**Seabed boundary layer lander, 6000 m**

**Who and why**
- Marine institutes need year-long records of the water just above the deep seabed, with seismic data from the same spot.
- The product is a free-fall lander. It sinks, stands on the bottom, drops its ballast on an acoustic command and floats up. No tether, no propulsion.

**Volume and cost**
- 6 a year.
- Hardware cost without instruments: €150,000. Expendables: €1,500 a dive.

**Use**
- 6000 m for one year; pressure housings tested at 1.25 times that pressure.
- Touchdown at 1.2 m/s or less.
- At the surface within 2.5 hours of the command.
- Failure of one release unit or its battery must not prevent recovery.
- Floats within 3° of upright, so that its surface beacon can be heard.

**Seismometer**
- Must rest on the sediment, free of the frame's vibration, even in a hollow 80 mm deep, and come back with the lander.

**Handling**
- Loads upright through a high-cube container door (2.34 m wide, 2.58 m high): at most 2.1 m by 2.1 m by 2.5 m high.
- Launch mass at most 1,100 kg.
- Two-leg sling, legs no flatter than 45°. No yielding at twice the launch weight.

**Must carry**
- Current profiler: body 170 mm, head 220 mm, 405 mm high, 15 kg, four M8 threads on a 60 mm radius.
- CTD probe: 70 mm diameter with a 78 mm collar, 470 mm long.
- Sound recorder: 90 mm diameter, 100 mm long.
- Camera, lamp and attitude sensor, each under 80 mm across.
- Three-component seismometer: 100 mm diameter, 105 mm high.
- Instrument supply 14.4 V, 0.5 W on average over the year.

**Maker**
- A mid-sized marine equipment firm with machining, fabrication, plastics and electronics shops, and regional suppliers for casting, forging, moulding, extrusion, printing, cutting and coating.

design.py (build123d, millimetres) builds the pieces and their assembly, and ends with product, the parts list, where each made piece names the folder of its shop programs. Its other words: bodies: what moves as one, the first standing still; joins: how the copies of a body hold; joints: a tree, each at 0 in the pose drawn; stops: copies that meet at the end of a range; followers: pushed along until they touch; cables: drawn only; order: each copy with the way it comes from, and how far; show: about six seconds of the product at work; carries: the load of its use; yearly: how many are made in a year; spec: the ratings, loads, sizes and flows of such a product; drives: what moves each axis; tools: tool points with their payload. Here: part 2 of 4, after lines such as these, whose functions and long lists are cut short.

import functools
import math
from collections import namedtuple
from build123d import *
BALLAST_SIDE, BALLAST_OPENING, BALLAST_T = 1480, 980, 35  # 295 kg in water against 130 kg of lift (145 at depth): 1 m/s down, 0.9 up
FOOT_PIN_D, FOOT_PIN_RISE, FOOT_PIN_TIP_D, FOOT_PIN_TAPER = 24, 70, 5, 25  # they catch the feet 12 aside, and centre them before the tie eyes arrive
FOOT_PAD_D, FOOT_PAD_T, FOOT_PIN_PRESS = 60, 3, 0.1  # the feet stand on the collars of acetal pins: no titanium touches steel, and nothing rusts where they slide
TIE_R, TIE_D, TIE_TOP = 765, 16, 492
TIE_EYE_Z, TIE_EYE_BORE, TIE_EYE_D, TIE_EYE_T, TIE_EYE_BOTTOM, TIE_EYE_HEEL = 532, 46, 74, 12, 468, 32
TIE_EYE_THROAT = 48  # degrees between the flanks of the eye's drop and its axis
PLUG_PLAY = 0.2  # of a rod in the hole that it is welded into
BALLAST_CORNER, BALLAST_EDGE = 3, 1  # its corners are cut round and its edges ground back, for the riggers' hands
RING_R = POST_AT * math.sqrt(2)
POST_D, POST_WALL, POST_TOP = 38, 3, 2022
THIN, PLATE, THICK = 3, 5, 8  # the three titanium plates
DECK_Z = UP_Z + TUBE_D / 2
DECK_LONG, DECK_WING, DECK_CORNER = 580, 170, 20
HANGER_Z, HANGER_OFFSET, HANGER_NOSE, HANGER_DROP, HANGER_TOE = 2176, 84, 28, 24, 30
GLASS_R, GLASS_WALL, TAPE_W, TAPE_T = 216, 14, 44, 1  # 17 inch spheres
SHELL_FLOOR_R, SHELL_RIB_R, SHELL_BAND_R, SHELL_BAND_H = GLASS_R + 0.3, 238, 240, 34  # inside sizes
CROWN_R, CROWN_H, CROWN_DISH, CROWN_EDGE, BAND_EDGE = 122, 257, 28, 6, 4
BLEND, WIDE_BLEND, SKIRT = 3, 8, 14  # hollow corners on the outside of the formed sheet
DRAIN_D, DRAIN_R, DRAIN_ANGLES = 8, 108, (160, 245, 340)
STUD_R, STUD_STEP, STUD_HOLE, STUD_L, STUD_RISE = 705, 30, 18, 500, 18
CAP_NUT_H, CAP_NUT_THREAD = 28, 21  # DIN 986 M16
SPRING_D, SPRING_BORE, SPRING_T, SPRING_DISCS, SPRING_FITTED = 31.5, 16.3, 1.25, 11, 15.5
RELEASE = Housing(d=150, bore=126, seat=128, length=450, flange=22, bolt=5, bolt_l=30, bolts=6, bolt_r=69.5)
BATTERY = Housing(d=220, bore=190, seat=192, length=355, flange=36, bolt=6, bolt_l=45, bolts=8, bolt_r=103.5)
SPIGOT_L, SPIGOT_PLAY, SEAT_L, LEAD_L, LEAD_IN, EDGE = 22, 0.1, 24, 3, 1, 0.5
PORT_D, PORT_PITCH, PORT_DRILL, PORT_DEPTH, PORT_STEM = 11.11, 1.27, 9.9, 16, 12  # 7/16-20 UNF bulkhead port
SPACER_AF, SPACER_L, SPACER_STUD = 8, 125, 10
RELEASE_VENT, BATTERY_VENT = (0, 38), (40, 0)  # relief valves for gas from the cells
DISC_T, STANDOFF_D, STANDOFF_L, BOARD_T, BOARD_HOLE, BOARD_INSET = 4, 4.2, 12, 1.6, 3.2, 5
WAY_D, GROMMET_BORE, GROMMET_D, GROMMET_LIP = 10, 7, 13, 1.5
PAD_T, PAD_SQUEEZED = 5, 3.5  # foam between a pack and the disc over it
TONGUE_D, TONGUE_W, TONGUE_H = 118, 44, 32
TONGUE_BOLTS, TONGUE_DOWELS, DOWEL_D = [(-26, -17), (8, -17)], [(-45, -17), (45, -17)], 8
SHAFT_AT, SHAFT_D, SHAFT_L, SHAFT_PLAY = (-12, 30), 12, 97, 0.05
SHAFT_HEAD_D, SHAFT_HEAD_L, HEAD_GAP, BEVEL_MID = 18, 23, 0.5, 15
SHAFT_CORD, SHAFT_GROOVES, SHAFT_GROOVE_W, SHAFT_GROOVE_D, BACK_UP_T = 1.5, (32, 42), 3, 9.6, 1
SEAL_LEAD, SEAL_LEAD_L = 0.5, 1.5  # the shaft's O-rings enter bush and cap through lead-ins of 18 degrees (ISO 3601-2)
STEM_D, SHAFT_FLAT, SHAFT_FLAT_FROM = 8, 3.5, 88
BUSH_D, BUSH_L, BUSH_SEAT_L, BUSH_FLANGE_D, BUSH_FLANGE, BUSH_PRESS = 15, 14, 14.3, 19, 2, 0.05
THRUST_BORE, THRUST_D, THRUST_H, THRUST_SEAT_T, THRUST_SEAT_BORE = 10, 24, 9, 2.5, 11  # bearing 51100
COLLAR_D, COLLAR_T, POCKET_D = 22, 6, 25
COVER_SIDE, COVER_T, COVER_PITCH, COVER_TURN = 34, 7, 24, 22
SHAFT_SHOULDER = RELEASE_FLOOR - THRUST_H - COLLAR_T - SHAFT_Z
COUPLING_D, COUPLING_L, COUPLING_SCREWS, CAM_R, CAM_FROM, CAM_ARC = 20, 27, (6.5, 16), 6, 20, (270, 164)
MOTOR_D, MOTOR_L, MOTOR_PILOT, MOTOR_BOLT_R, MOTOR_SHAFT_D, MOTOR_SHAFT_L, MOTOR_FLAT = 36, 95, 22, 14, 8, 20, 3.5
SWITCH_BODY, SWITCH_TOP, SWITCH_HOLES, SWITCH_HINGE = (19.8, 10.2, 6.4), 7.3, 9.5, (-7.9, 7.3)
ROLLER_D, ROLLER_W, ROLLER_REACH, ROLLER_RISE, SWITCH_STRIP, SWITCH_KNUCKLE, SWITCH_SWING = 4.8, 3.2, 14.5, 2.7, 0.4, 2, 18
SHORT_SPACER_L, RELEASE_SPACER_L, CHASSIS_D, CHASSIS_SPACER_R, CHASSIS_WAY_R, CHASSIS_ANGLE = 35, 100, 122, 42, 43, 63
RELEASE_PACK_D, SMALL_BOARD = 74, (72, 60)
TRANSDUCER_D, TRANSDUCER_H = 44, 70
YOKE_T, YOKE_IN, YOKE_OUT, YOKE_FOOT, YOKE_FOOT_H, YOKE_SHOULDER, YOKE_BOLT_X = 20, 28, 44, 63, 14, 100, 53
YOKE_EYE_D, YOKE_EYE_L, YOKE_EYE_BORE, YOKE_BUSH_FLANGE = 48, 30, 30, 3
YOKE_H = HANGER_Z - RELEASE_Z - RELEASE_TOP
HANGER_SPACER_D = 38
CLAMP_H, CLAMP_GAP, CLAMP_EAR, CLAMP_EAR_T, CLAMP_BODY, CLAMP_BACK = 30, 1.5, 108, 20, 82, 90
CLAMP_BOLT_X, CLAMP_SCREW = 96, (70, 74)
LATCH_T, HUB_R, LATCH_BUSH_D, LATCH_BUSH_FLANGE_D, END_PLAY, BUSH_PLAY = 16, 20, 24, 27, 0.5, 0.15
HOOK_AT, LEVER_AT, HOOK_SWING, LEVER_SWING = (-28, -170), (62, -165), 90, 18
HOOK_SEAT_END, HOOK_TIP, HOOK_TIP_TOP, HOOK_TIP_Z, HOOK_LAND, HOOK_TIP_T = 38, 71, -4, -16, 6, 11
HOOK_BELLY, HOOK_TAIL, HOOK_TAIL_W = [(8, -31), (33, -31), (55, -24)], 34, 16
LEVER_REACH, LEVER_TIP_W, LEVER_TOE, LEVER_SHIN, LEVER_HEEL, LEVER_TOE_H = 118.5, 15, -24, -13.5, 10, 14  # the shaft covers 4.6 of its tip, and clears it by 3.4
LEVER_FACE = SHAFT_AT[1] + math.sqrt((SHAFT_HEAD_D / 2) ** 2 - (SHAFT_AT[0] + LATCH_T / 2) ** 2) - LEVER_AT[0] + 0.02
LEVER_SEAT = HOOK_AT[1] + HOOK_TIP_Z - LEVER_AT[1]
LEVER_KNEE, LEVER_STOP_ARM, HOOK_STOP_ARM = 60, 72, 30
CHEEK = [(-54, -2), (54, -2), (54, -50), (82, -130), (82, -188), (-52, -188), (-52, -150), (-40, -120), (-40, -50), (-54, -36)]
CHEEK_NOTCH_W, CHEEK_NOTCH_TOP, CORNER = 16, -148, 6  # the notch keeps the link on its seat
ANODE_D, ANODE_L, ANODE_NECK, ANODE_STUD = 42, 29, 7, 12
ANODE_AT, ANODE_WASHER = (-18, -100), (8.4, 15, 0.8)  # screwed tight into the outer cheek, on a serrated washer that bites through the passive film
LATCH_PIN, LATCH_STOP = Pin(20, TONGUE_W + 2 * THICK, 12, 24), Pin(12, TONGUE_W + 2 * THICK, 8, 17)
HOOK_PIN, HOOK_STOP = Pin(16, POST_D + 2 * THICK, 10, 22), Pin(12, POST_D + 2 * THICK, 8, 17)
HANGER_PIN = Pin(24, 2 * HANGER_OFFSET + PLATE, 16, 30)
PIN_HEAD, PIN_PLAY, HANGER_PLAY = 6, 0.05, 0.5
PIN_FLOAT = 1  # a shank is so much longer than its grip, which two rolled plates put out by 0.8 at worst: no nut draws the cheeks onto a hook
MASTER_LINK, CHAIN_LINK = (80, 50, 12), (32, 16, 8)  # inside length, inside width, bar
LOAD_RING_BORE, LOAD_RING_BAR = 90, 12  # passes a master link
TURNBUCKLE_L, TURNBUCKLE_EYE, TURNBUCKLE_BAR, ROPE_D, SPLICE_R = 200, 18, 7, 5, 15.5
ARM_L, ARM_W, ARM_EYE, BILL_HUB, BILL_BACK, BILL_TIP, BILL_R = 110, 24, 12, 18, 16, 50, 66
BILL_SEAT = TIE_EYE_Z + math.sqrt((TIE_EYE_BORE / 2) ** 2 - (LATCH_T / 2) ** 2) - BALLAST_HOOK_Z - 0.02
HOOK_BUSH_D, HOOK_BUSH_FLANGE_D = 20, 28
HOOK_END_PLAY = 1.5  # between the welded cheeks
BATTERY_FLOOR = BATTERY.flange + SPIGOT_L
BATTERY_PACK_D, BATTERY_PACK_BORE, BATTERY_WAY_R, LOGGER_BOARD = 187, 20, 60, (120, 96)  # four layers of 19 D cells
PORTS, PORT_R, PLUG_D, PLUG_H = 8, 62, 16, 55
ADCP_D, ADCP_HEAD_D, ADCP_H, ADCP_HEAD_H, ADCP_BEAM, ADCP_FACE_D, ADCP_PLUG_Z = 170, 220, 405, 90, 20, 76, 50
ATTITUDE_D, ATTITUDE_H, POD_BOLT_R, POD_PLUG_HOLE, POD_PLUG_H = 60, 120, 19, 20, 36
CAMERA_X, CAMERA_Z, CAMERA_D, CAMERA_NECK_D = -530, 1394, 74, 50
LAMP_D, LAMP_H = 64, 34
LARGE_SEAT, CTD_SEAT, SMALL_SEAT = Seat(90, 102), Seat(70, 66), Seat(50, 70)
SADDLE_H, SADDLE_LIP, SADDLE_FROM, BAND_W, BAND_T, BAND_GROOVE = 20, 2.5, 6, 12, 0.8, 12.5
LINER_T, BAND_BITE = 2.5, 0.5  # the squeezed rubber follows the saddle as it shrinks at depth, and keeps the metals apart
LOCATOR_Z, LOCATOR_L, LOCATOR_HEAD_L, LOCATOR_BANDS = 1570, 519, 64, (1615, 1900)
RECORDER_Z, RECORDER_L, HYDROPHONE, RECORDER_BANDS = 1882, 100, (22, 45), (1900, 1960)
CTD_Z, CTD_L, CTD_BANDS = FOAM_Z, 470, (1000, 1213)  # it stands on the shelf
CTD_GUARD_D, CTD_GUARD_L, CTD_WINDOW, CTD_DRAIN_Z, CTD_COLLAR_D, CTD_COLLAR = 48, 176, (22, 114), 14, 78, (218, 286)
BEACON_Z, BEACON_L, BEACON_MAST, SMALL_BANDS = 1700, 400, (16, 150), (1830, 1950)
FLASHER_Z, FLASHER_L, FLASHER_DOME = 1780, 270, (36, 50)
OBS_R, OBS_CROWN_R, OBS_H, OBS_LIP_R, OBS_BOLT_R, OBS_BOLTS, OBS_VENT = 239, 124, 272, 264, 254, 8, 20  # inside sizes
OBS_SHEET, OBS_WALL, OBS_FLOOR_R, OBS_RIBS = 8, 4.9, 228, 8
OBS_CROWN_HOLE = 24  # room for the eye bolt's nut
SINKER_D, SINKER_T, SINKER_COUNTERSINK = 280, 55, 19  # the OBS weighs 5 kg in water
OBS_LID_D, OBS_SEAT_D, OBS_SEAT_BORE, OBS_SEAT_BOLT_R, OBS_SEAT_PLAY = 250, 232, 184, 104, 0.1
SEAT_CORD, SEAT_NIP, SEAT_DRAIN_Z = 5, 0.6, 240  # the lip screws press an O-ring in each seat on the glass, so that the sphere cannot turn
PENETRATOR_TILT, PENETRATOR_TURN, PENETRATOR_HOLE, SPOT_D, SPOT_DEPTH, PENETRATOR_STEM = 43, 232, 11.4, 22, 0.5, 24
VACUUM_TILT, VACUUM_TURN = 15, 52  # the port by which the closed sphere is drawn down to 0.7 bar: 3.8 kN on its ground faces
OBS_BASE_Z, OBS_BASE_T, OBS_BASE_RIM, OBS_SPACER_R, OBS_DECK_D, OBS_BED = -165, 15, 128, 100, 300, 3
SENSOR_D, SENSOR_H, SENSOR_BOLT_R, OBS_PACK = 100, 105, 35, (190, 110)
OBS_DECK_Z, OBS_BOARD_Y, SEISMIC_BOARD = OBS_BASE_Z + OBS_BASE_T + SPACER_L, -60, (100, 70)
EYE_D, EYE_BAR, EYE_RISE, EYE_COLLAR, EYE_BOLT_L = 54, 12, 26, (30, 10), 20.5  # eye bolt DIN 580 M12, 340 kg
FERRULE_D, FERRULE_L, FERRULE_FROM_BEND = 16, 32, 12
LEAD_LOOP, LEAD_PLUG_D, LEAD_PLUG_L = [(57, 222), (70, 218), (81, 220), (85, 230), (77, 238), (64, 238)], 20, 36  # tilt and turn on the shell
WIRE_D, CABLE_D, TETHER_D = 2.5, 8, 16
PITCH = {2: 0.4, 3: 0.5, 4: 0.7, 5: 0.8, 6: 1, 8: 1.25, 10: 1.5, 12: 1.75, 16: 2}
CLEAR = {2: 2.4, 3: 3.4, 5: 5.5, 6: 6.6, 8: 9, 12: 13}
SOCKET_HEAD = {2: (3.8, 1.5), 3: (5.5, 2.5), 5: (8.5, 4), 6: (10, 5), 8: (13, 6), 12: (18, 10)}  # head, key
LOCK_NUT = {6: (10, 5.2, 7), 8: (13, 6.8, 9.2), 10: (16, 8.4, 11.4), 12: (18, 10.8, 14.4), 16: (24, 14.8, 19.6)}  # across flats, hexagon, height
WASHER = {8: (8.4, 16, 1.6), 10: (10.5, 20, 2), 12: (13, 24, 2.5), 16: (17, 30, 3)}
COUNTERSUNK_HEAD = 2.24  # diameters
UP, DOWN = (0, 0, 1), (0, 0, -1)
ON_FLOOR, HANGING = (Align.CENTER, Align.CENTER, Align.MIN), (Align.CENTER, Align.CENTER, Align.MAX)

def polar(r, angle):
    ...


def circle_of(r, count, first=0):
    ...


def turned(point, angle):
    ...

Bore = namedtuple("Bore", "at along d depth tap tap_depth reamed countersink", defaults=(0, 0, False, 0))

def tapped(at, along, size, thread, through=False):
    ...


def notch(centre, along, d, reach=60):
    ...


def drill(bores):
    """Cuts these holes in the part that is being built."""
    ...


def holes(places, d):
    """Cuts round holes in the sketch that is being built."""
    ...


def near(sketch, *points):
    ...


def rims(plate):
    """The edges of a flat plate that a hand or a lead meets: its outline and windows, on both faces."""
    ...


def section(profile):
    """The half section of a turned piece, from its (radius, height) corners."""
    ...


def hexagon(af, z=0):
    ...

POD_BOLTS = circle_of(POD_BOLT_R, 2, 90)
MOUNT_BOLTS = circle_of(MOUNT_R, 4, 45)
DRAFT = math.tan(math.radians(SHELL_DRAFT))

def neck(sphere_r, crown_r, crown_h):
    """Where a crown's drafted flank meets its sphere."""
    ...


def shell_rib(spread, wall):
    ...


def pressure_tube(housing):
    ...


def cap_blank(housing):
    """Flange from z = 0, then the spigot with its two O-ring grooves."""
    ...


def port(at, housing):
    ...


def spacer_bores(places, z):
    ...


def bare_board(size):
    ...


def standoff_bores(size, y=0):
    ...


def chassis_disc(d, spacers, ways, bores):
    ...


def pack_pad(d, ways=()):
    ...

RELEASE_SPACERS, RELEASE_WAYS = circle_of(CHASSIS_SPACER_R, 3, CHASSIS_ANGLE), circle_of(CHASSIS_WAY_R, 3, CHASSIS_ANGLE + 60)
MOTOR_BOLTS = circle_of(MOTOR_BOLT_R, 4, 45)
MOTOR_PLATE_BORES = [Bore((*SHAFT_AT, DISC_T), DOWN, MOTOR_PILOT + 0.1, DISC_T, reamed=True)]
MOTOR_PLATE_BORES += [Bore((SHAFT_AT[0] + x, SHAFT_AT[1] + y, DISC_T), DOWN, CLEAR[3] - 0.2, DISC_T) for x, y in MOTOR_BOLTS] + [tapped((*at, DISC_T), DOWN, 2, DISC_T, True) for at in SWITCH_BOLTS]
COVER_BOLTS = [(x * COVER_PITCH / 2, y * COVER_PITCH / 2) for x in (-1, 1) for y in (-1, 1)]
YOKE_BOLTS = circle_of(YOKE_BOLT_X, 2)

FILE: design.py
def make_release_shaft():
    r, stem, head, groove = (SHAFT_D - SHAFT_PLAY) / 2, (STEM_D - SHAFT_PLAY) / 2, SHAFT_HEAD_D / 2, SHAFT_GROOVE_D / 2
    grooves = [corner for z in SHAFT_GROOVES for corner in ((r, z), (groove, z), (groove, z + SHAFT_GROOVE_W), (r, z + SHAFT_GROOVE_W))]
    with BuildPart() as part:
        revolve(section([(0, -SHAFT_HEAD_L), (head, -SHAFT_HEAD_L), (head, 0), (r, 0), *grooves, (r, SHAFT_SHOULDER), (stem, SHAFT_SHOULDER),
                         (stem, SHAFT_L - EDGE), (stem - EDGE, SHAFT_L), (0, SHAFT_L)]), Axis.Z)
        split(bisect_by=Plane((0, 0, -BEVEL_MID), z_dir=(1, 0, 1)), keep=Keep.TOP)
        with BuildSketch(Plane.XZ):
            with Locations((SHAFT_FLAT, SHAFT_FLAT_FROM)):
                Rectangle(SHAFT_D, 2 * SHAFT_D, align=Align.MIN)
        extrude(amount=SHAFT_D, both=True, mode=Mode.SUBTRACT)
    return part.part


def make_thrust_cover():
    with BuildPart() as part:
        with BuildSketch():
            RectangleRounded(COVER_SIDE, COVER_SIDE, (COVER_SIDE - COVER_PITCH) / 2)
            holes([(0, 0)], STEM_D)
            holes(COVER_BOLTS, CLEAR[5])
        extrude(amount=COVER_T)
    return part.part


Bush = namedtuple("Bush", "bore d length flange_d flange lead lead_l", defaults=(EDGE, EDGE))  # flange below z = 0, with the bore's lead-in
SHAFT_BUSH = Bush(SHAFT_D, BUSH_D + BUSH_PRESS, BUSH_L, BUSH_FLANGE_D, BUSH_FLANGE, SEAL_LEAD, SEAL_LEAD_L)  # its bore is drawn as it is once pressed in and sized
LATCH_BUSH = Bush(LATCH_PIN.d + BUSH_PLAY, LATCH_BUSH_D + 0.06, LATCH_T / 2 - EDGE, LATCH_BUSH_FLANGE_D, (TONGUE_W - LATCH_T - END_PLAY) / 2)
HOOK_BUSH = Bush(HOOK_PIN.d + BUSH_PLAY, HOOK_BUSH_D + 0.08, LATCH_T / 2 - EDGE, HOOK_BUSH_FLANGE_D, (POST_D - LATCH_T - HOOK_END_PLAY) / 2)  # the cheeks keep it in
YOKE_BUSH = Bush(HANGER_PIN.d + HANGER_PLAY, YOKE_EYE_BORE + 0.08, YOKE_EYE_L / 2 - EDGE, HANGER_SPACER_D, YOKE_BUSH_FLANGE)  # insulates the release from the frame
THRUST_COLLAR = Bush(STEM_D, THRUST_BORE - 0.02, COLLAR_T, COLLAR_D, COLLAR_T)


def flanged_bush(bush):
    r, bore, rim = bush.d / 2, bush.bore / 2, bush.flange_d / 2
    with BuildPart() as part:
        revolve(section([(bore, bush.lead_l - bush.flange), (bore + bush.lead, -bush.flange), (rim, -bush.flange), (rim, 0), (r, 0), (r, bush.length - EDGE), (r - EDGE, bush.length), (bore, bush.length)]), Axis.Z)
    return part.part


def make_shaft_bush():
    return flanged_bush(SHAFT_BUSH)


def make_latch_bush():
    return flanged_bush(LATCH_BUSH)


def make_hook_bush():
    return flanged_bush(HOOK_BUSH)


def make_yoke_bush():
    return flanged_bush(YOKE_BUSH)


def make_thrust_collar():
    return flanged_bush(THRUST_COLLAR)


COUPLING_BORES = [tapped((COUPLING_D / 2, 0, z), (-1, 0, 0), 5, COUPLING_D / 2 - 1, True) for z in COUPLING_SCREWS]
# The cam's low half, clockwise: a ramp, the arc, a ramp.
CAM_PATH = [turned(at, CAM_ARC[end]) for at, end in (((CAM_R, COUPLING_D / 2), 0), ((CAM_R, 0), 0), ((CAM_R, 0), 1), ((CAM_R, -COUPLING_D / 2), 1))]


def make_coupling():
    """The motor turns one way only, and runs on for 0.6 s after the switch changes over: that is out while the latch is locked, and pressed while it is released."""
    with BuildPart() as part:
        Cylinder(COUPLING_D / 2, COUPLING_L, align=ON_FLOOR)
        drill([Bore((0, 0, 0), UP, STEM_D + SHAFT_PLAY / 2, COUPLING_L), *COUPLING_BORES])
        with BuildSketch(Plane.XY.offset(CAM_FROM)):
            with BuildLine():
                Polyline(*CAM_PATH[2:], *(polar(COUPLING_D, angle) for angle in (CAM_ARC[1], sum(CAM_ARC) / 2, CAM_ARC[0])), *CAM_PATH[:2])
                RadiusArc(*CAM_PATH[1:3], CAM_R)
            make_face()
        extrude(amount=COUPLING_L, mode=Mode.SUBTRACT)
    return part.part


def make_motor_plate():
    return chassis_disc(CHASSIS_D, RELEASE_SPACERS, RELEASE_WAYS[1:], MOTOR_PLATE_BORES)


def make_chassis_disc():
    return chassis_disc(CHASSIS_D, RELEASE_SPACERS, RELEASE_WAYS, standoff_bores(SMALL_BOARD))


def make_release_pad():
    return pack_pad(RELEASE_PACK_D - 2 * PAD_T)


def make_release_board():
    return bare_board(SMALL_BOARD)


YOKE_BORES = [Bore((x, YOKE_FOOT_H, YOKE_T / 2), (0, -1, 0), CLEAR[8], YOKE_FOOT_H) for x, _ in YOKE_BOLTS] + [notch((0, YOKE_H, YOKE_T / 2), (1, 0, 0), YOKE_EYE_D + 0.4)]


def make_yoke():
    top = YOKE_H - YOKE_EYE_D / 2 + 4
    with BuildPart() as part:
        with BuildSketch():
            with BuildLine():
                Polyline((0, top), (YOKE_EYE_L / 2 - 2, top), (YOKE_OUT, YOKE_SHOULDER), (YOKE_OUT, YOKE_FOOT_H), (YOKE_FOOT, YOKE_FOOT_H), (YOKE_FOOT, 0), (YOKE_IN, 0), (YOKE_IN, YOKE_SHOULDER - 4), (0, top - YOKE_T))
                mirror(about=Plane.YZ)
            make_face()
        extrude(amount=YOKE_T)
        drill(YOKE_BORES)
    return part.part


Sleeve = namedtuple("Sleeve", "bore d length")
YOKE_EYE = Sleeve(YOKE_EYE_BORE, YOKE_EYE_D, YOKE_EYE_L)
HANGER_SPACER = Sleeve(HANGER_PIN.d + HANGER_PLAY, HANGER_SPACER_D, HANGER_OFFSET - PLATE / 2 - YOKE_EYE_L / 2 - YOKE_BUSH_FLANGE - END_PLAY)


def plain_sleeve(sleeve):
    with BuildPart() as part:
        Cylinder(sleeve.d / 2, sleeve.length, align=ON_FLOOR)
        chamfer(part.edges().filter_by(GeomType.CIRCLE), LEAD_IN)
        drill([Bore((0, 0, 0), UP, sleeve.bore, sleeve.length)])
    return part.part


def make_yoke_eye():
    return plain_sleeve(YOKE_EYE)


def make_hanger_spacer():
    return plain_sleeve(HANGER_SPACER)


LEVER_STOP_AT = tuple(a + b for a, b in zip(LEVER_AT, turned((LEVER_FACE - LATCH_STOP.d / 2, LEVER_STOP_ARM), LEVER_SWING)))
LATCH_STOP_AT = (HOOK_AT[0] + (HOOK_TAIL_W + LATCH_STOP.d) / 2, HOOK_AT[1] + HOOK_STOP_ARM)
RELEASE_CHEEK_BORES = [Bore((*at, THICK), DOWN, pin.d, THICK, reamed=True) for at, pin in ((HOOK_AT, LATCH_PIN), (LEVER_AT, LATCH_PIN), (LEVER_STOP_AT, LATCH_STOP), (LATCH_STOP_AT, LATCH_STOP))]
RELEASE_CHEEK_BORES += [Bore((*at, THICK), DOWN, DOWEL_D, THICK, reamed=True) for at in TONGUE_DOWELS] + [tapped((*ANODE_AT, THICK), DOWN, 8, THICK, True)]


def make_release_cheek():
    bottom = min(z for _, z in CHEEK)
    with BuildPart() as part:
        with BuildSketch() as sketch:
            Polygon(*CHEEK[::-1], align=None)
            fillet(sketch.vertices(), CORNER)
            with Locations((0, bottom)):
                SlotOverall(2 * (CHEEK_NOTCH_TOP - bottom), CHEEK_NOTCH_W, rotation=90, mode=Mode.SUBTRACT)
            holes(TONGUE_BOLTS, CLEAR[12])
        extrude(amount=THICK)
        drill(RELEASE_CHEEK_BORES)
    return part.part


def make_release_lever():
    """The long arm leans on the shaft; the toe carries the hook's tip 19 beside the pin and 21 below it, so that the load opens it up to a friction of 0.7."""
    tip = [(y, math.sqrt(LEVER_REACH ** 2 - y ** 2)) for y in (LEVER_FACE + LEVER_TIP_W, LEVER_FACE)]
    sole = LEVER_SEAT - LEVER_TOE_H
    with BuildPart() as part:
        with BuildSketch() as sketch:
            with BuildLine():
                Polyline(tip[1], (LEVER_FACE, LEVER_KNEE), (LEVER_SHIN, 0), (LEVER_SHIN, LEVER_SEAT), (LEVER_TOE, LEVER_SEAT), (LEVER_TOE, sole), (LEVER_HEEL, sole), polar(HUB_R, -10), (0, 0), polar(HUB_R, 15), tip[0])
                RadiusArc(*tip, -LEVER_REACH)
            make_face()
            Circle(HUB_R)
            fillet(near(sketch, (LEVER_SHIN, HUB_R * 0.7), (LEVER_HEEL, sole)), CORNER)
            fillet(near(sketch, (LEVER_SHIN, LEVER_SEAT), (LEVER_SHIN, LEVER_SHIN)), 3.2)
            holes([(0, 0)], LATCH_BUSH_D)
        extrude(amount=LATCH_T)
    return part.part


HOOK_FLANK = [(HOOK_SEAT_END, LATCH_T), (HOOK_TIP, HOOK_TIP_T)]  # along the bill, and its thickness there


def make_release_hook():
    """The link lies on the level seat beside the hub. Beyond it the bill tapers on all the faces that the link bears on, so that the slanting chain draws the link off."""
    land, tail = (HOOK_TIP - HOOK_LAND, HOOK_TIP_Z), HOOK_TAIL_W / 2
    with BuildPart() as part:
        with BuildSketch() as sketch:
            Polygon((0, 0), polar(HUB_R, 230), *HOOK_BELLY, land, (HOOK_TIP, HOOK_TIP_Z), (HOOK_TIP, HOOK_TIP_TOP), (HOOK_SEAT_END, 0), align=None)
            Circle(HUB_R)
            Rectangle(HOOK_TAIL, HOOK_TAIL_W, align=(Align.MAX, Align.CENTER))
            fillet(near(sketch, *HOOK_BELLY), 2 * CORNER)
            fillet(near(sketch, (HUB_R, 0), land, (-HUB_R, tail), (-HUB_R, -tail)), 3.2)
            holes([(0, 0)], LATCH_BUSH_D)
        extrude(amount=LATCH_T)
        with BuildSketch(Plane.XZ):
            Polygon(*HOOK_FLANK, (HOOK_TIP, LATCH_T), align=None)
        extrude(amount=HOOK_TIP, both=True, mode=Mode.SUBTRACT)
    return part.part


def pin_profile(pin):
    """From under the head: the shank, a relief and the thread. The nut seats on the shoulder and leaves the cheeks free."""
    r, thread, pitch = (pin.d - PIN_PLAY) / 2, pin.thread / 2, PITCH[pin.thread]
    shoulder = pin.grip + PIN_FLOAT
    end = shoulder + round(WASHER[pin.thread][2] + LOCK_NUT[pin.thread][2] + 2 * pitch)
    root, relief = thread - 0.7 * pitch, shoulder + math.ceil(1.5 * pitch)
    runs_out = WASHER[pin.thread][2] >= 1.5 * pitch  # a thick washer covers the thread's run-out
    neck = [(thread, shoulder)] if runs_out else [(root, shoulder), (root, relief), (thread, relief)]
    return [(r, 0), (r, shoulder - EDGE), (r - EDGE, shoulder), *neck, (thread, end - pitch / 2), (thread - pitch / 2, end)]


def shoulder_pin(pin):
    profile = pin_profile(pin)
    with BuildPart() as part:
        extrude(hexagon(pin.af), amount=-PIN_HEAD)
        revolve(section([(0, 0), *profile, (0, profile[-1][1])]), Axis.Z)
    return part.part


def make_latch_pin():
    return shoulder_pin(LATCH_PIN)


def make_latch_stop():
    return shoulder_pin(LATCH_STOP)


def make_hook_pin():
    return shoulder_pin(HOOK_PIN)


def make_hook_stop():
    return shoulder_pin(HOOK_STOP)


def make_hanger_pin():
    return shoulder_pin(HANGER_PIN)


CLAMP_BORES = [Bore((x * CLAMP_BOLT_X, CLAMP_GAP + CLAMP_EAR_T, CLAMP_H / 2), (0, -1, 0), CLEAR[8], CLAMP_EAR_T) for x in (-1, 1)]


def make_release_clamp():
    ear = CLAMP_GAP + CLAMP_EAR_T
    with BuildPart() as part:
        with BuildSketch() as sketch:
            with Locations((0, CLAMP_GAP)):
                Rectangle(2 * CLAMP_EAR, CLAMP_EAR_T, align=(Align.CENTER, Align.MIN))
                Rectangle(2 * CLAMP_BODY, CLAMP_BACK - CLAMP_GAP, align=(Align.CENTER, Align.MIN))
            fillet(near(sketch, *((x * CLAMP_BODY, y) for x in (-1, 1) for y in (ear, CLAMP_BACK))), 5)
            holes([(0, 0)], RELEASE.d)
            holes([(x * CLAMP_SCREW[0], CLAMP_SCREW[1]) for x in (-1, 1)], CLEAR[8])
        extrude(amount=CLAMP_H)
        drill(CLAMP_BORES)
    return part.part


# ================================================================ ballast and its hooks
BALLAST_BORES = [Bore((*at, BALLAST_T), DOWN, FOOT_PIN_D, BALLAST_T, reamed=True) for at in circle_of(RING_R, 4, 45)]
BALLAST_BORES += [Bore((*at, BALLAST_T), DOWN, TIE_D + PLUG_PLAY, BALLAST_T) for at in circle_of(TIE_R, 2, -45)]
PLUG_DEPTH = 20  # rods stop short of the underside, for the plug weld


def make_ballast():
    with BuildPart() as part:
        with BuildSketch():
            RectangleRounded(BALLAST_SIDE, BALLAST_SIDE, BALLAST_CORNER)
            RectangleRounded(BALLAST_OPENING, BALLAST_OPENING, DECK_CORNER / 2, mode=Mode.SUBTRACT)
        extrude(amount=BALLAST_T)
        chamfer(rims(part), BALLAST_EDGE)
        drill(BALLAST_BORES)
    return part.part


FOOT_PIN_TOP = [(FOOT_PIN_TIP_D / 2, FOOT_PIN_RISE), (FOOT_PIN_D / 2, FOOT_PIN_RISE - FOOT_PIN_TAPER), (FOOT_PIN_D / 2, FOOT_PAD_T), (FOOT_PAD_D / 2, FOOT_PAD_T)]  # from each end to the collar's rim
FOOT_PIN_PLUG = [(FOOT_PIN_D / 2 - LEAD_IN, -PLUG_DEPTH), ((FOOT_PIN_D + FOOT_PIN_PRESS) / 2, LEAD_L - PLUG_DEPTH), ((FOOT_PIN_D + FOOT_PIN_PRESS) / 2, 0), (FOOT_PAD_D / 2, 0)]


def make_foot_pin():
    with BuildPart() as part:
        revolve(section([(0, -PLUG_DEPTH), *FOOT_PIN_PLUG, *FOOT_PIN_TOP[::-1], (0, FOOT_PIN_RISE)]), Axis.Z)
    return part.part


TIE_L = TIE_TOP - BALLAST_T + PLUG_DEPTH


def make_tie_rod():
    with BuildPart() as part:
        Cylinder(TIE_D / 2, TIE_L, align=ON_FLOOR)
    return part.part


def make_tie_eye():
    bottom, flank = TIE_EYE_BOTTOM - TIE_EYE_Z, polar(TIE_EYE_D / 2, -20)
    throat, point_z = polar(TIE_EYE_BORE / 2, -TIE_EYE_THROAT), -TIE_EYE_BORE / 2 / math.sin(math.radians(TIE_EYE_THROAT))
    with BuildPart() as part:
        with BuildSketch() as sketch:
            Circle(TIE_EYE_D / 2)
            Polygon((-TIE_EYE_HEEL / 2, bottom), (TIE_EYE_HEEL / 2, bottom), flank, (-flank[0], flank[1]), align=None)
            holes([(0, 0)], TIE_EYE_BORE)
            Polygon((0, point_z), throat, (-throat[0], throat[1]), align=None, mode=Mode.SUBTRACT)
            fillet(near(sketch, (0, point_z)), CORNER)
            with Locations((0, bottom)):
                Rectangle(TIE_D + PLUG_PLAY, 2 * (TIE_TOP - TIE_EYE_BOTTOM), mode=Mode.SUBTRACT)
        extrude(amount=TIE_EYE_T)
    return part.part


def make_ballast_hook():
    """A bell crank: the rope pulls the arm inward, the tie rod hangs on the level bill. That lies 38 outboard of the pin and 28 below it, so the load opens it up to a friction of 1."""
    seat = [(y, BILL_SEAT) for y in (BILL_TIP, BILL_BACK)]
    tip, heel = (BILL_TIP, -math.sqrt(BILL_R ** 2 - BILL_TIP ** 2)), (-BILL_BACK, -math.sqrt(BILL_R ** 2 - BILL_BACK ** 2))
    with BuildPart() as part:
        with BuildSketch() as sketch:
            with BuildLine():
                Polyline(tip, *seat, (BILL_BACK, 0), (-BILL_BACK, 0), heel)
                RadiusArc(heel, tip, -BILL_R)
            make_face()
            Circle(BILL_HUB)
            with Locations((0, ARM_L / 2)):
                SlotCenterToCenter(ARM_L, ARM_W, rotation=90)
            fillet(near(sketch, seat[1], heel, *((s * BILL_BACK, -8) for s in (-1, 1)), *((s * ARM_W / 2, 13) for s in (-1, 1))), 4)
            holes([(0, 0)], HOOK_BUSH_D)
            holes([(0, ARM_L)], ARM_EYE)
        extrude(amount=LATCH_T)
    return part.part


def oval_link(length, width, bar):
    with BuildPart() as part:
        with BuildSketch(mode=Mode.PRIVATE) as centre:
            SlotOverall(length + bar, width + bar)
        with BuildSketch(Plane.YZ):
            with Locations(((width + bar) / 2, 0)):
                Circle(bar / 2)
        sweep(path=centre.sketch.wire())
    return part.part


def make_master_link():
    return oval_link(*MASTER_LINK)


def make_chain_link():
    return oval_link(*CHAIN_LINK)


def make_load_ring():
    with BuildPart() as part:
        Torus((LOAD_RING_BORE + LOAD_RING_BAR) / 2, LOAD_RING_BAR / 2)
    return part.part

def make_turnbuckle():
    eye = (TURNBUCKLE_EYE + TURNBUCKLE_BAR) / 2
    with BuildPart() as part:
        with Locations((TURNBUCKLE_L / 2, 0)):
            Box(TURNBUCKLE_L / 2, 22, 12)
            Box(TURNBUCKLE_L / 2 - 24, 12, 12, mode=Mode.SUBTRACT)
            Cylinder(3, TURNBUCKLE_L - 2 * eye, rotation=(0, 90, 0))
        with Locations((0, 0), (TURNBUCKLE_L, 0)):
            Torus(eye, TURNBUCKLE_BAR / 2, rotation=(0, 0, 90))
    return part.part


# ================================================================ battery housing
BATTERY_SPACERS, BATTERY_WAYS, PORT_PLACES = [(0, 0)], [(0, -BATTERY_WAY_R)], circle_of(PORT_R, PORTS, 180 / PORTS)  # the pack slides over one column of spacers
BATTERY_MOUNT_BORES = [tapped((*at, 0), UP, 8, 15) for at in MOUNT_BOLTS]
JACKING_BORES = [tapped((*at, 0), UP, BATTERY.bolt, BATTERY.flange, True) for at in circle_of(BATTERY.bolt_r, 2)]  # two fully threaded screws (ISO 4017 M6 x 60, tools) lift a cap off its O-rings


def make_battery_tube():
    return pressure_tube(BATTERY)


def make_battery_bottom_cap():
    blank = cap_blank(BATTERY)
    with BuildPart() as part:
        add(blank)
        drill(BATTERY_MOUNT_BORES + JACKING_BORES + spacer_bores(BATTERY_SPACERS, BATTERY_FLOOR))
    return part.part


def make_battery_top_cap():
    blank = cap_blank(BATTERY)
    with BuildPart() as part:
        add(blank)
        drill([port(at, BATTERY) for at in [*PORT_PLACES, BATTERY_VENT]] + JACKING_BORES)
    return part.part


def make_battery_disc():
    return chassis_disc(BATTERY_PACK_D, BATTERY_SPACERS, BATTERY_WAYS, standoff_bores(LOGGER_BOARD))


def make_battery_pad():
    return pack_pad(BATTERY_PACK_D - 2 * PAD_T, BATTERY_SPACERS + BATTERY_WAYS)


def make_logger_board():
    return bare_board(LOGGER_BOARD)


# ================================================================ saddles and bands; the post's axis is the origin
def band_lean(seat):
    """The way that a band's straight run faces."""
    return math.degrees(math.acos((POST_D - seat.d) / 2 / seat.offset))


def saddle_flank(seat, proud):
    """The ends of a flank that stands so far outside the band's run."""
    cos, sin = polar(1, band_lean(seat))
    return [(x, (POST_D / 2 + proud - x * cos) / sin) for x in (SADDLE_FROM, seat.offset - seat.d / 3)]


def saddle(seat):
    """The band lies in a groove along each flank."""
    with BuildPart() as part:
        for proud, height in ((SADDLE_LIP, SADDLE_H), (0, BAND_GROOVE)):
            with BuildSketch():
                flank = saddle_flank(seat, proud)
                Polygon(*((x, -y) for x, y in flank), *flank[::-1], align=None)
                holes([(0, 0)], POST_D)
                holes([(seat.offset, 0)], seat.d)
            extrude(amount=height / 2, both=True)
            if proud:
                Box(4 * seat.offset, 2 * seat.d, BAND_GROOVE, mode=Mode.SUBTRACT)
    return part.part


def make_large_saddle():
    return saddle(LARGE_SEAT)


def make_ctd_saddle():
    return saddle(CTD_SEAT)


def make_small_saddle():
    return saddle(SMALL_SEAT)


def loop(seat, inside, outside):
    """A strip round post and instrument, between these distances from them."""
    lean = band_lean(seat)
    with BuildPart() as part:
        with BuildSketch():
            for more, mode in ((outside, Mode.ADD), (inside, Mode.SUBTRACT)):
                a, b = polar(POST_D / 2 + more, lean), polar(seat.d / 2 + more, lean)
                with BuildLine():
                    Line(a, (seat.offset + b[0], b[1]))
                    ThreePointArc((seat.offset + b[0], b[1]), (seat.offset + seat.d / 2 + more, 0), (seat.offset + b[0], -b[1]))
                    Line((seat.offset + b[0], -b[1]), (a[0], -a[1]))
                    ThreePointArc((a[0], -a[1]), (-POST_D / 2 - more, 0), a)
                make_face(mode=mode)
        extrude(amount=BAND_W / 2, both=True)
    return part.part


def make_liner(seat):
    return loop(seat, -BAND_BITE, LINER_T - BAND_BITE)


def band(seat):
    inside = LINER_T - BAND_BITE
    strip = loop(seat, inside, inside + BAND_T)
    with BuildPart() as part:
        add(strip)
        with Locations(Rot(0, 0, band_lean(seat)) * Pos(POST_D / 2 + inside + BAND_T / 2, -seat.offset / 3)):  # worm housing
            Box(9, 20, BAND_W, align=(Align.MIN, Align.CENTER, Align.CENTER))
    return part.part


def make_large_band():
    return band(LARGE_SEAT)


def make_ctd_band():
    return band(CTD_SEAT)


def make_small_band():
    return band(SMALL_SEAT)


# ================================================================ seismometer
GLASS_WAYS = [Vector(*polar(math.sin(math.radians(tilt)), turn), math.cos(math.radians(tilt))) for tilt, turn in ((PENETRATOR_TILT, PENETRATOR_TURN), (VACUUM_TILT, VACUUM_TURN))]
PENETRATOR_WAY, VACUUM_WAY = GLASS_WAYS
OBS_LIP_BOLTS, OBS_SEAT_BOLTS = circle_of(OBS_BOLT_R, OBS_BOLTS, 180 / OBS_BOLTS), circle_of(OBS_SEAT_BOLT_R, 4, 45)
OBS_WIRE_HOLES = circle_of(OBS_BOLT_R, 2)
OBS_SHELL_BORES = [Bore((*at, OBS_H + OBS_WALL), DOWN, d, OBS_WALL) for d, places in ((CLEAR[8], OBS_SEAT_BOLTS), (OBS_CROWN_HOLE, [(0, 0)])) for at in places]
OBS_SHELL_BORES += [Bore((*at, 0), UP, CLEAR[6], OBS_WALL) for at in OBS_LIP_BOLTS + OBS_WIRE_HOLES]
OBS_SHELL_BORES += [Bore(tuple(PENETRATOR_WAY * (OBS_FLOOR_R + 2 * OBS_WALL)), tuple(-PENETRATOR_WAY), OBS_VENT, 4 * OBS_WALL)]  # for the penetrator's lead


@functools.cache
def obs_dome(wall, base):
    """A band and ribs like a float's, round a flat crown."""
    floor, band, ledge, within = OBS_FLOOR_R + wall, OBS_R + wall, SHELL_BAND_H + wall, OBS_WALL - wall
    throat, foot = neck(floor, OBS_CROWN_R + wall, OBS_H), (math.sqrt(floor ** 2 - ledge ** 2), ledge)
    top, root = (OBS_CROWN_R + wall - wall * DRAFT, OBS_H + wall), (band + (SHELL_BAND_H / 2 - wall) * DRAFT, wall)
    with BuildPart() as part:
        with BuildSketch(Plane.XZ) as sketch:
            with BuildLine():
                Polyline(throat, top, (0, top[1]), (0, base), (OBS_R + SKIRT, base), (OBS_R + SKIRT, wall), root, (root[0] - SHELL_BAND_H * DRAFT, ledge), foot)
                RadiusArc(foot, throat, -floor)
            make_face()
            fillet(near(sketch, top), CROWN_EDGE + wall)
            fillet(near(sketch, (band, ledge)), BAND_EDGE + wall)
            fillet(near(sketch, throat), WIDE_BLEND + within)
            fillet(near(sketch, foot, root), BLEND + within)
        revolve(axis=Axis.Z)
        rib = shell_rib(0, wall)
        with PolarLocations(0, OBS_RIBS, 180 / OBS_RIBS):
            add(rib)
        fillet(part.edges(Select.NEW), BLEND + within)
    return part.part


def make_obs_shell():
    outside, inside = obs_dome(OBS_WALL, 1), obs_dome(0, -1)
    with BuildPart() as part:
        with BuildSketch():
            Circle(OBS_LIP_R)
        extrude(amount=OBS_WALL)
        add(outside)
        add(inside, mode=Mode.SUBTRACT)
        drill(OBS_SHELL_BORES)
    return part.part


OBS_SEAT_BORES = [tapped((*at, OBS_H), DOWN, 8, 24) for at in OBS_SEAT_BOLTS]
OBS_SEAT_BORES += [Bore((s * OBS_SEAT_D / 2, 0, SEAT_DRAIN_Z), (-s, 0, 0), DRAIN_D, (OBS_SEAT_D - OBS_SEAT_BORE) / 2 + 1) for s in (1, -1)]
SEAT_RING_Z = round(math.sqrt((GLASS_R + SEAT_CORD / 2 - SEAT_NIP) ** 2 - ((OBS_SEAT_BORE + SEAT_CORD) / 2) ** 2), 1)


def make_obs_seat():
    with BuildPart() as part:
        with BuildSketch(Plane.XZ):
            with Locations((OBS_SEAT_BORE / 2, 0)):
                Rectangle((OBS_SEAT_D - OBS_SEAT_BORE) / 2, OBS_H, align=Align.MIN)
            Circle(GLASS_R + OBS_SEAT_PLAY, mode=Mode.SUBTRACT)
            Rectangle(OBS_SEAT_BORE / 2 + SEAT_CORD, SEAT_RING_Z + SEAT_CORD / 2, align=Align.MIN, mode=Mode.SUBTRACT)
        revolve(axis=Axis.Z)
        drill(OBS_SEAT_BORES)
    return part.part


OBS_LID_BORES = [tapped((0, 0, PLATE), DOWN, 12, PLATE, True)]


def make_obs_lid():
    with BuildPart() as part:
        with BuildSketch():
            Circle(OBS_LID_D / 2)
            holes(OBS_SEAT_BOLTS, CLEAR[8])
        extrude(amount=PLATE)
        drill(OBS_LID_BORES)
    return part.part


SINKER_BORES = [Bore((*at, 0), UP, CLEAR[8], SINKER_T, countersink=SINKER_COUNTERSINK) for at in OBS_SEAT_BOLTS]


def make_sinker():
    """Sinks the buoyant sphere and couples it to the sediment."""
    with BuildPart() as part:
        Cylinder(SINKER_D / 2, SINKER_T, align=ON_FLOOR)
        chamfer(part.edges().filter_by(GeomType.CIRCLE), 2 * LEAD_IN)
        drill([*SINKER_BORES, Bore((0, 0, 0), UP, OBS_VENT, SINKER_T)])
    return part.part


OBS_SPACERS, SENSOR_BOLTS = circle_of(OBS_SPACER_R, 3, 90), circle_of(SENSOR_BOLT_R, 3, 90)
OBS_WAYS = [(0, 0), polar(sum(OBS_PACK) / 4, 0)]
OBS_BASE_BORES = [tapped((*at, OBS_BASE_Z + OBS_BASE_T), DOWN, 5, OBS_BASE_T, True) for at in OBS_SPACERS] + [Bore((*at, OBS_BASE_Z + OBS_BASE_T), DOWN, CLEAR[5], OBS_BASE_T) for at in SENSOR_BOLTS]
OBS_BASE_R = GLASS_R - GLASS_WALL - OBS_BED


def make_obs_base():
    with BuildPart() as part:
        with BuildSketch(Plane.XZ):
            with Locations((0, OBS_BASE_Z)):
                Rectangle(OBS_BASE_R, OBS_BASE_T, align=Align.MIN)
            Circle(OBS_BASE_R, mode=Mode.INTERSECT)
            with Locations((OBS_BASE_RIM, 0)):
                Rectangle(OBS_BASE_R, 2 * OBS_BASE_R, align=(Align.MIN, Align.CENTER), mode=Mode.SUBTRACT)
        revolve(axis=Axis.Z)
        drill(OBS_BASE_BORES)
    return part.part


def make_base_bed():
    """Soft, because the sphere closes in by 0.8 round the base at depth."""
    with BuildPart() as part:
        with BuildSketch(Plane.XZ):
            with Locations((0, OBS_BASE_Z)):
                Rectangle(GLASS_R, OBS_BASE_T - OBS_BED, align=Align.MIN)
            Circle(OBS_BASE_R + OBS_BED, mode=Mode.INTERSECT)
            Circle(OBS_BASE_R, mode=Mode.SUBTRACT)
        revolve(axis=Axis.Z)
    return part.part


def make_obs_deck():
    return chassis_disc(OBS_DECK_D, OBS_SPACERS, OBS_WAYS, standoff_bores(SEISMIC_BOARD, OBS_BOARD_Y))


def make_obs_pad():
    return pack_pad(OBS_PACK[0], OBS_WAYS)


def make_obs_board():
    return bare_board(SEISMIC_BOARD)


def hemisphere(bores):
    with BuildPart() as part:
        with BuildSketch(Plane.XZ):
            Circle(GLASS_R)
            Circle(GLASS_R - GLASS_WALL, mode=Mode.SUBTRACT)
            Rectangle(2 * GLASS_R, 2 * GLASS_R, align=Align.MIN, mode=Mode.INTERSECT)
        revolve(axis=Axis.Z)
        drill(bores)
    return part.part


def make_float_glass():
    """Bought closed: the vacuum inside holds its ground faces together with 9.1 kN, and with 8.7 on a deck at 50 C."""
    with BuildPart() as part:
        Sphere(GLASS_R)
        Sphere(GLASS_R - GLASS_WALL, mode=Mode.SUBTRACT)
    return part.part


def make_lower_glass():
    return hemisphere([])


def make_upper_glass():
    """The holes for penetrator and vacuum port have a spot face on either side."""
    cuts = ((GLASS_R - GLASS_WALL - 1, SPOT_D, 1), (GLASS_R - SPOT_DEPTH, SPOT_D, 1), (GLASS_R - GLASS_WALL, PENETRATOR_HOLE, GLASS_WALL))
    return hemisphere([Bore(tuple(outward * r), tuple(outward), d, depth) for outward in GLASS_WAYS for r, d, depth in cuts])


def make_equator_tape():
    with BuildPart() as part:
        Sphere(GLASS_R + TAPE_T)
        Box(4 * GLASS_R, 4 * GLASS_R, TAPE_W, mode=Mode.INTERSECT)
        Sphere(GLASS_R, mode=Mode.SUBTRACT)
    return part.part


def make_penetrator():
    with BuildPart() as part:
        Cylinder(PLUG_D / 2 + 1, 12, align=ON_FLOOR)
        Cylinder(PORT_D / 2, PENETRATOR_STEM, align=HANGING)
    return part.part


def make_vacuum_port():
    with BuildPart() as part:
        extrude(hexagon(PLUG_D + 2), amount=8)
        Cylinder(PLUG_D / 2 - 2, 14, align=ON_FLOOR)
        Cylinder(PORT_D / 2, PENETRATOR_STEM, align=HANGING)
    return part.part


def make_penetrator_nut():
    with BuildPart() as part:
        extrude(hexagon(PLUG_D), amount=6)
        drill([Bore((0, 0, 0), UP, PORT_D, 6)])
    return part.part


def make_lead_plug():
    body = can(LEAD_PLUG_D, LEAD_PLUG_L)
    with BuildPart() as part:
        add(body)
        drill([Bore((0, 0, 0), UP, CABLE_D, LEAD_PLUG_L / 2)])
    return part.part


def make_ferrule():
    body = can(FERRULE_D, FERRULE_L)
    with BuildPart() as part:
        add(body)
        drill([Bore((0, 0, 0), UP, ROPE_D, FERRULE_L)])
    return part.part


def make_seismometer():
    with BuildPart() as part:
        Cylinder(SENSOR_D / 2, SENSOR_H, align=ON_FLOOR)
        chamfer(part.edges().filter_by(GeomType.CIRCLE).sort_by(Axis.Z)[-1], 4)
        drill([Bore((*at, 0), UP, 5, 12) for at in SENSOR_BOLTS])
    return part.part


def make_eye_bolt():
    with BuildPart() as part:
        Cylinder(EYE_COLLAR[0] / 2, EYE_COLLAR[1], align=ON_FLOOR)
        with Locations((0, 0, EYE_RISE)):
            Torus((EYE_D - EYE_BAR) / 2, EYE_BAR / 2, rotation=(90, 90, 0))
        split(bisect_by=Plane.XY, keep=Keep.TOP)
        Cylinder(6, EYE_BOLT_L, align=HANGING)
    return part.part


# ================================================================ bought units
def can(d, length, edge=3):
    with BuildPart() as part:
        Cylinder(d / 2, length, align=ON_FLOOR)
        chamfer(part.edges().filter_by(GeomType.CIRCLE), edge)
    return part.part


def make_release_pack():
    return can(RELEASE_PACK_D, 2 * RELEASE_SPACER_L - PAD_SQUEEZED)


def make_battery_pack():
    body = can(BATTERY_PACK_D, 2 * SPACER_L - PAD_SQUEEZED)
    with BuildPart() as part:
        add(body)
        drill([Bore((0, 0, 0), UP, BATTERY_PACK_BORE, 2 * SPACER_L)])
    return part.part


def make_obs_pack():
    with BuildPart() as part:
        Cylinder(OBS_PACK[0] / 2, SPACER_L - PAD_SQUEEZED, align=ON_FLOOR)
        Cylinder(OBS_PACK[1] / 2, SPACER_L, align=ON_FLOOR, mode=Mode.SUBTRACT)
    return part.part


def make_gear_motor():
    with BuildPart() as part:
        Cylinder(MOTOR_D / 2, MOTOR_L, align=ON_FLOOR)
        Cylinder(MOTOR_PILOT / 2, 2, align=HANGING)
        drill([Bore((0, 0, -2), UP, MOTOR_SHAFT_D + SHAFT_PLAY, 14)] + [Bore((*at, 0), UP, 3, 6) for at in MOTOR_BOLTS])
    return part.part


def make_motor_shaft():
    with BuildPart() as part:
        with Locations((0, 0, -MOTOR_SHAFT_L)):
            Cylinder(MOTOR_SHAFT_D / 2, MOTOR_SHAFT_L + 11.9, align=ON_FLOOR)
        with Locations((MOTOR_FLAT, 0, -MOTOR_SHAFT_L)):
            Box(MOTOR_SHAFT_D, MOTOR_SHAFT_D, 15, align=(Align.MIN, Align.CENTER, Align.MIN), mode=Mode.SUBTRACT)
    return part.part


def make_thrust_race():
    """The shaft washer with its cage of balls."""
    return make_washer(THRUST_BORE, THRUST_D, THRUST_H - THRUST_SEAT_T)


def make_thrust_seat():
    return make_washer(THRUST_SEAT_BORE, THRUST_D, THRUST_SEAT_T)


def make_back_up_ring():
    return make_washer(SHAFT_GROOVE_D, SHAFT_D - SHAFT_PLAY, BACK_UP_T)


def make_vent_valve():
    with BuildPart() as part:
        extrude(hexagon(19), amount=8)
        Cylinder(PORT_D / 2, PORT_STEM, align=HANGING)
    return part.part


def make_cam_switch():
    """Hangs from z = 0, with its lever toward +y."""
    length, height, thickness = SWITCH_BODY
    with BuildPart() as part:
        with BuildSketch():
            with Locations((0, SWITCH_TOP - height / 2)):
                Rectangle(length, height)
            holes([(s * SWITCH_HOLES / 2, 0) for s in (-1, 1)], CLEAR[2])
            holes([SWITCH_HINGE], SWITCH_KNUCKLE + 0.1)
        extrude(amount=-thickness)
    return part.part


def make_switch_lever():
    """Built along x from its hinge. The cam's face runs from the hinge toward the roller."""
    with BuildPart() as part:
        with BuildSketch():
            Circle(SWITCH_KNUCKLE / 2)
            Rectangle(ROLLER_REACH + SWITCH_STRIP, SWITCH_STRIP, align=Align.MIN)
            with Locations((ROLLER_REACH, 0)):
                Rectangle(ROLLER_D / 2, ROLLER_RISE, align=(Align.CENTER, Align.MIN))
            with Locations((ROLLER_REACH, ROLLER_RISE)):
                Circle(ROLLER_D / 2)
        extrude(amount=ROLLER_W / 2, both=True)
    return part.part


def make_transducer():
    with BuildPart() as part:
        Cylinder(TRANSDUCER_D / 2, TRANSDUCER_H, align=ON_FLOOR)
        fillet(part.edges().filter_by(GeomType.CIRCLE).sort_by(Axis.Z)[-1], 12)
        Cylinder(PORT_D / 2, PORT_STEM, align=HANGING)
    return part.part


def make_anode():
    with BuildPart() as part:
        with Locations((0, 0, ANODE_NECK)):
            Cylinder(ANODE_D / 2, ANODE_L, align=ON_FLOOR)
        fillet(part.edges().filter_by(GeomType.CIRCLE), 4)
        extrude(hexagon(17), amount=ANODE_NECK)
        Cylinder(4, ANODE_STUD, align=HANGING)
    return part.part


def make_connector():
    """Bulkhead connector with its mated, keyed plug and locking sleeve."""
    with BuildPart() as part:
        extrude(hexagon(19), amount=8)
        Cylinder(PLUG_D / 2, PLUG_H, align=ON_FLOOR)
        with Locations((0, 0, 14)):
            Cylinder(PLUG_D / 2 + 3, 26, align=ON_FLOOR)
        Cylinder(PORT_D / 2, PORT_STEM, align=HANGING)
    return part.part


def make_adcp():
    with BuildPart() as part:
        rim = ADCP_H - ADCP_HEAD_D / 2 * math.tan(math.radians(ADCP_BEAM))
        revolve(section([(0, 0), (ADCP_D / 2, 0), (ADCP_D / 2, rim - ADCP_HEAD_H), (ADCP_HEAD_D / 2, rim - ADCP_HEAD_H), (ADCP_HEAD_D / 2, rim), (0, ADCP_H)]), Axis.Z)
        for k in range(4):
            with Locations(Rot(0, 0, 45 + 90 * k) * Pos(0, 0, ADCP_H) * Rot(0, ADCP_BEAM, 0) * Pos(ADCP_HEAD_D * 0.3, 0, 2)):
                Cylinder(ADCP_FACE_D / 2, 16, align=HANGING)
        with Locations(Plane((0, 0, ADCP_PLUG_Z), z_dir=(0, 1, 0))):
            Cylinder(PLUG_D / 2, ADCP_D / 2 + POD_PLUG_H, align=ON_FLOOR)
        drill([Bore((*at, 0), UP, 8, 18) for at in MOUNT_BOLTS])
    return part.part


def make_attitude_sensor():
    body = can(ATTITUDE_D, ATTITUDE_H)
    with BuildPart() as part:
        add(body)
        Cylinder(PLUG_D / 2, ATTITUDE_H + POD_PLUG_H, align=ON_FLOOR)
        drill([Bore((*at, 0), UP, 5, 10) for at in POD_BOLTS])
    return part.part


def make_camera():
    with BuildPart() as part:
        Cylinder(CAMERA_NECK_D / 2, DECK_Z - CAMERA_Z, align=HANGING)
        with Locations((0, 0, CAMERA_Z - DECK_Z)):
            Sphere(CAMERA_D / 2)
        Cylinder(PLUG_D / 2, POD_PLUG_H, align=ON_FLOOR)
        drill([Bore((*at, 0), DOWN, 5, 10) for at in POD_BOLTS])
    return part.part


def make_lamp():
    with BuildPart() as part:
        Cylinder(LAMP_D / 2, LAMP_H, align=HANGING)
        Cylinder(PLUG_D / 2, POD_PLUG_H, align=ON_FLOOR)
        drill([Bore((*at, 0), DOWN, 5, 10) for at in POD_BOLTS] + [Bore((0, 0, -LAMP_H), UP, LAMP_D - 12, 3)])
    return part.part


def make_locator():
    return can(LARGE_SEAT.d, LOCATOR_L, 1)


def make_locator_head():
    return can(LARGE_SEAT.d + 2, LOCATOR_HEAD_L)


RECORDER_PLUG = (-LARGE_SEAT.d / 3, 0)


def make_recorder():
    body = can(LARGE_SEAT.d, RECORDER_L)
    with BuildPart() as part:
        add(body)
        Cylinder(HYDROPHONE[0] / 2, HYDROPHONE[1], align=HANGING)
        fillet(part.edges().sort_by(Axis.Z)[0], 8)
        with Locations(RECORDER_PLUG):
            Cylinder(PLUG_D / 2, POD_PLUG_H, align=HANGING)
    return part.part


def make_ctd():
    r, guard, collar, (low, high) = CTD_SEAT.d / 2, CTD_GUARD_D / 2, CTD_COLLAR_D / 2, CTD_COLLAR
    with BuildPart() as part:
        revolve(section([(0, 0), (guard, 0), (guard, CTD_GUARD_L), (r, CTD_GUARD_L), (r, low), (collar, low), (collar, high), (r, high), (r, CTD_L), (PLUG_D / 2, CTD_L),
                         (PLUG_D / 2, CTD_L + POD_PLUG_H / 2), (0, CTD_L + POD_PLUG_H / 2)]), Axis.Z)
        with BuildSketch(Plane.XZ):  # window and drain of the cell's guard
            with Locations((0, CTD_GUARD_L / 2)):
                SlotOverall(*CTD_WINDOW[::-1], rotation=90)
            with Locations((0, CTD_DRAIN_Z)):
                Circle(DRAIN_D / 2)
        extrude(amount=CTD_SEAT.d, both=True, mode=Mode.SUBTRACT)
        with Locations((0, 0, CTD_GUARD_L)):
            Cylinder(7, CTD_WINDOW[1], align=HANGING)  # conductivity cell
    return part.part


def masted(length, mast):
    body = can(SMALL_SEAT.d, length)
    with BuildPart() as part:
        add(body)
        Cylinder(mast[0] / 2, length + mast[1], align=ON_FLOOR)
        fillet(part.edges().sort_by(Axis.Z)[-1], mast[0] / 3)
    return part.part


def make_satellite_beacon():
    return masted(BEACON_L, BEACON_MAST)


def make_flasher():
    return masted(FLASHER_L, FLASHER_DOME)


# ================================================================ standard parts
def make_screw(d, length, washer=False):
    head, key = SOCKET_HEAD[d]
    seat = WASHER[d][2] if washer else 0
    with BuildPart() as part:
        revolve(section([(0, seat - length), (d / 2 - d / 16, seat - length), (d / 2, seat - length + d / 16), (d / 2, 0), *([(WASHER[d][1] / 2, 0), (WASHER[d][1] / 2, seat)] if washer else []),
                         (head / 2, seat), (head / 2, seat + 0.9 * d), (head / 2 - 0.1 * d, seat + d), (0, seat + d)]), Axis.Z)
        extrude(hexagon(key, seat + d), amount=-0.55 * d, mode=Mode.SUBTRACT)
    return part.part


def make_countersunk_screw(d, length):
    head = COUNTERSUNK_HEAD * d
    with BuildPart() as part:
        revolve(section([(0, -length), (d / 2 - d / 16, -length), (d / 2, d / 16 - length), (d / 2, (d - head) / 2), (head / 2, 0), (0, 0)]), Axis.Z)
        extrude(hexagon(5 * d / 8), amount=-3 * d / 8, mode=Mode.SUBTRACT)
    return part.part


def make_set_screw(d, length):
    with BuildPart() as part:
        revolve(section([(0, -length), (d / 2 - 0.6, -length), (d / 2, 0.6 - length), (d / 2, 0), (0, 0)]), Axis.Z)
        extrude(hexagon(d / 2), amount=-2, mode=Mode.SUBTRACT)
    return part.part


def make_lock_nut(d):
    af, body, height = LOCK_NUT[d]
    with BuildPart() as part:
        extrude(hexagon(af), amount=body)
        Cylinder(0.46 * af, height, align=ON_FLOOR)
        drill([Bore((0, 0, 0), UP, d, height)])
    return part.part


def make_dome_nut():
    with BuildPart() as part:
        Cylinder(11.4, CAP_NUT_H, align=ON_FLOOR)
        fillet(part.edges().sort_by(Axis.Z)[-1], 9)
        extrude(hexagon(LOCK_NUT[16][0]), amount=12.8)
        drill([Bore((0, 0, 0), UP, 16, CAP_NUT_THREAD)])
    return part.part


def make_spring_stack():
    """As fitted: the first disc lies on its rim, and the nut bears on the bore of the last."""
    rim, bore, pitch = SPRING_D / 2, SPRING_BORE / 2, SPRING_FITTED / SPRING_DISCS
    with BuildPart() as part:
        for k in range(SPRING_DISCS):
            (low, low_land), (high, high_land) = ((rim, rim - LEAD_IN), (bore, bore + LEAD_IN))[::-1 if k % 2 else 1]
            z, top = k * pitch, (k + 1) * pitch
            revolve(section([(low, z), (low_land, z), (high, top - SPRING_T), (high, top), (high_land, top), (low, z + SPRING_T)]), Axis.Z)
    return part.part


def make_washer(bore, d, thickness):
    with BuildPart() as part:
        Cylinder(d / 2, thickness, align=ON_FLOOR)
        drill([Bore((0, 0, 0), UP, bore, thickness)])
    return part.part


def make_dowel():
    with BuildPart() as part:
        Cylinder(DOWEL_D / 2, LATCH_PIN.grip, align=ON_FLOOR)
        chamfer(part.edges().filter_by(GeomType.CIRCLE), EDGE)
    return part.part


def make_stud():
    with BuildPart() as part:
        Cylinder(8, STUD_L, align=HANGING)
    return part.part


def make_o_ring(bore, cord):
    with BuildPart() as part:
        Torus((bore + cord) / 2, cord / 2)
    return part.part


def make_spacer(length):
    with BuildPart() as part:
        extrude(hexagon(SPACER_AF), amount=length)
        Cylinder(2.5, SPACER_STUD, align=HANGING)
        drill([Bore((0, 0, length), DOWN, 5, SPACER_STUD + 2)])
    return part.part


def make_grommet():
    bore, groove, lip = GROMMET_BORE / 2, WAY_D / 2, GROMMET_D / 2
    with BuildPart() as part:
        revolve(section([(bore, -GROMMET_LIP), (lip, -GROMMET_LIP), (lip, 0), (groove, 0), (groove, DISC_T), (lip, DISC_T), (lip, DISC_T + GROMMET_LIP), (bore, DISC_T + GROMMET_LIP)]), Axis.Z)
    return part.part


def make_standoff():
    return make_washer(3, STANDOFF_D, STANDOFF_L)


# ================================================================ where every copy stands
FLIP = Rot(180, 0, 0)
SIDES = [Rot(0, 0, 90 * k) for k in range(4)]  # front, right, rear, left
CORNERS = [Rot(0, 0, 90 * k - 45) for k in range(4)]  # front right, rear right, rear left, front left
HOOK_CORNERS, BAIL_SIDES = CORNERS[::2], SIDES[::2]
STANDING = Location(Plane((0, 0, 0), x_dir=UP, z_dir=(0, -1, 0)))  # a tube stood up, its notches along x
ACROSS = Location(Plane.YZ)  # a flat piece stood in the plane x = 0
FACING = Location(Plane.XZ)  # a flat piece stood in the plane y = 0, its top face to the front


def on(frames, *places):
    """Each place in each frame."""
    return [frame * place for frame in frames for place in places]


def spots(points, z=0, turn=Location()):
    return [Pos(*point, z) * turn for point in points]


def aimed(origin, way, normal):
    return Location(Plane(origin, x_dir=way, z_dir=normal))
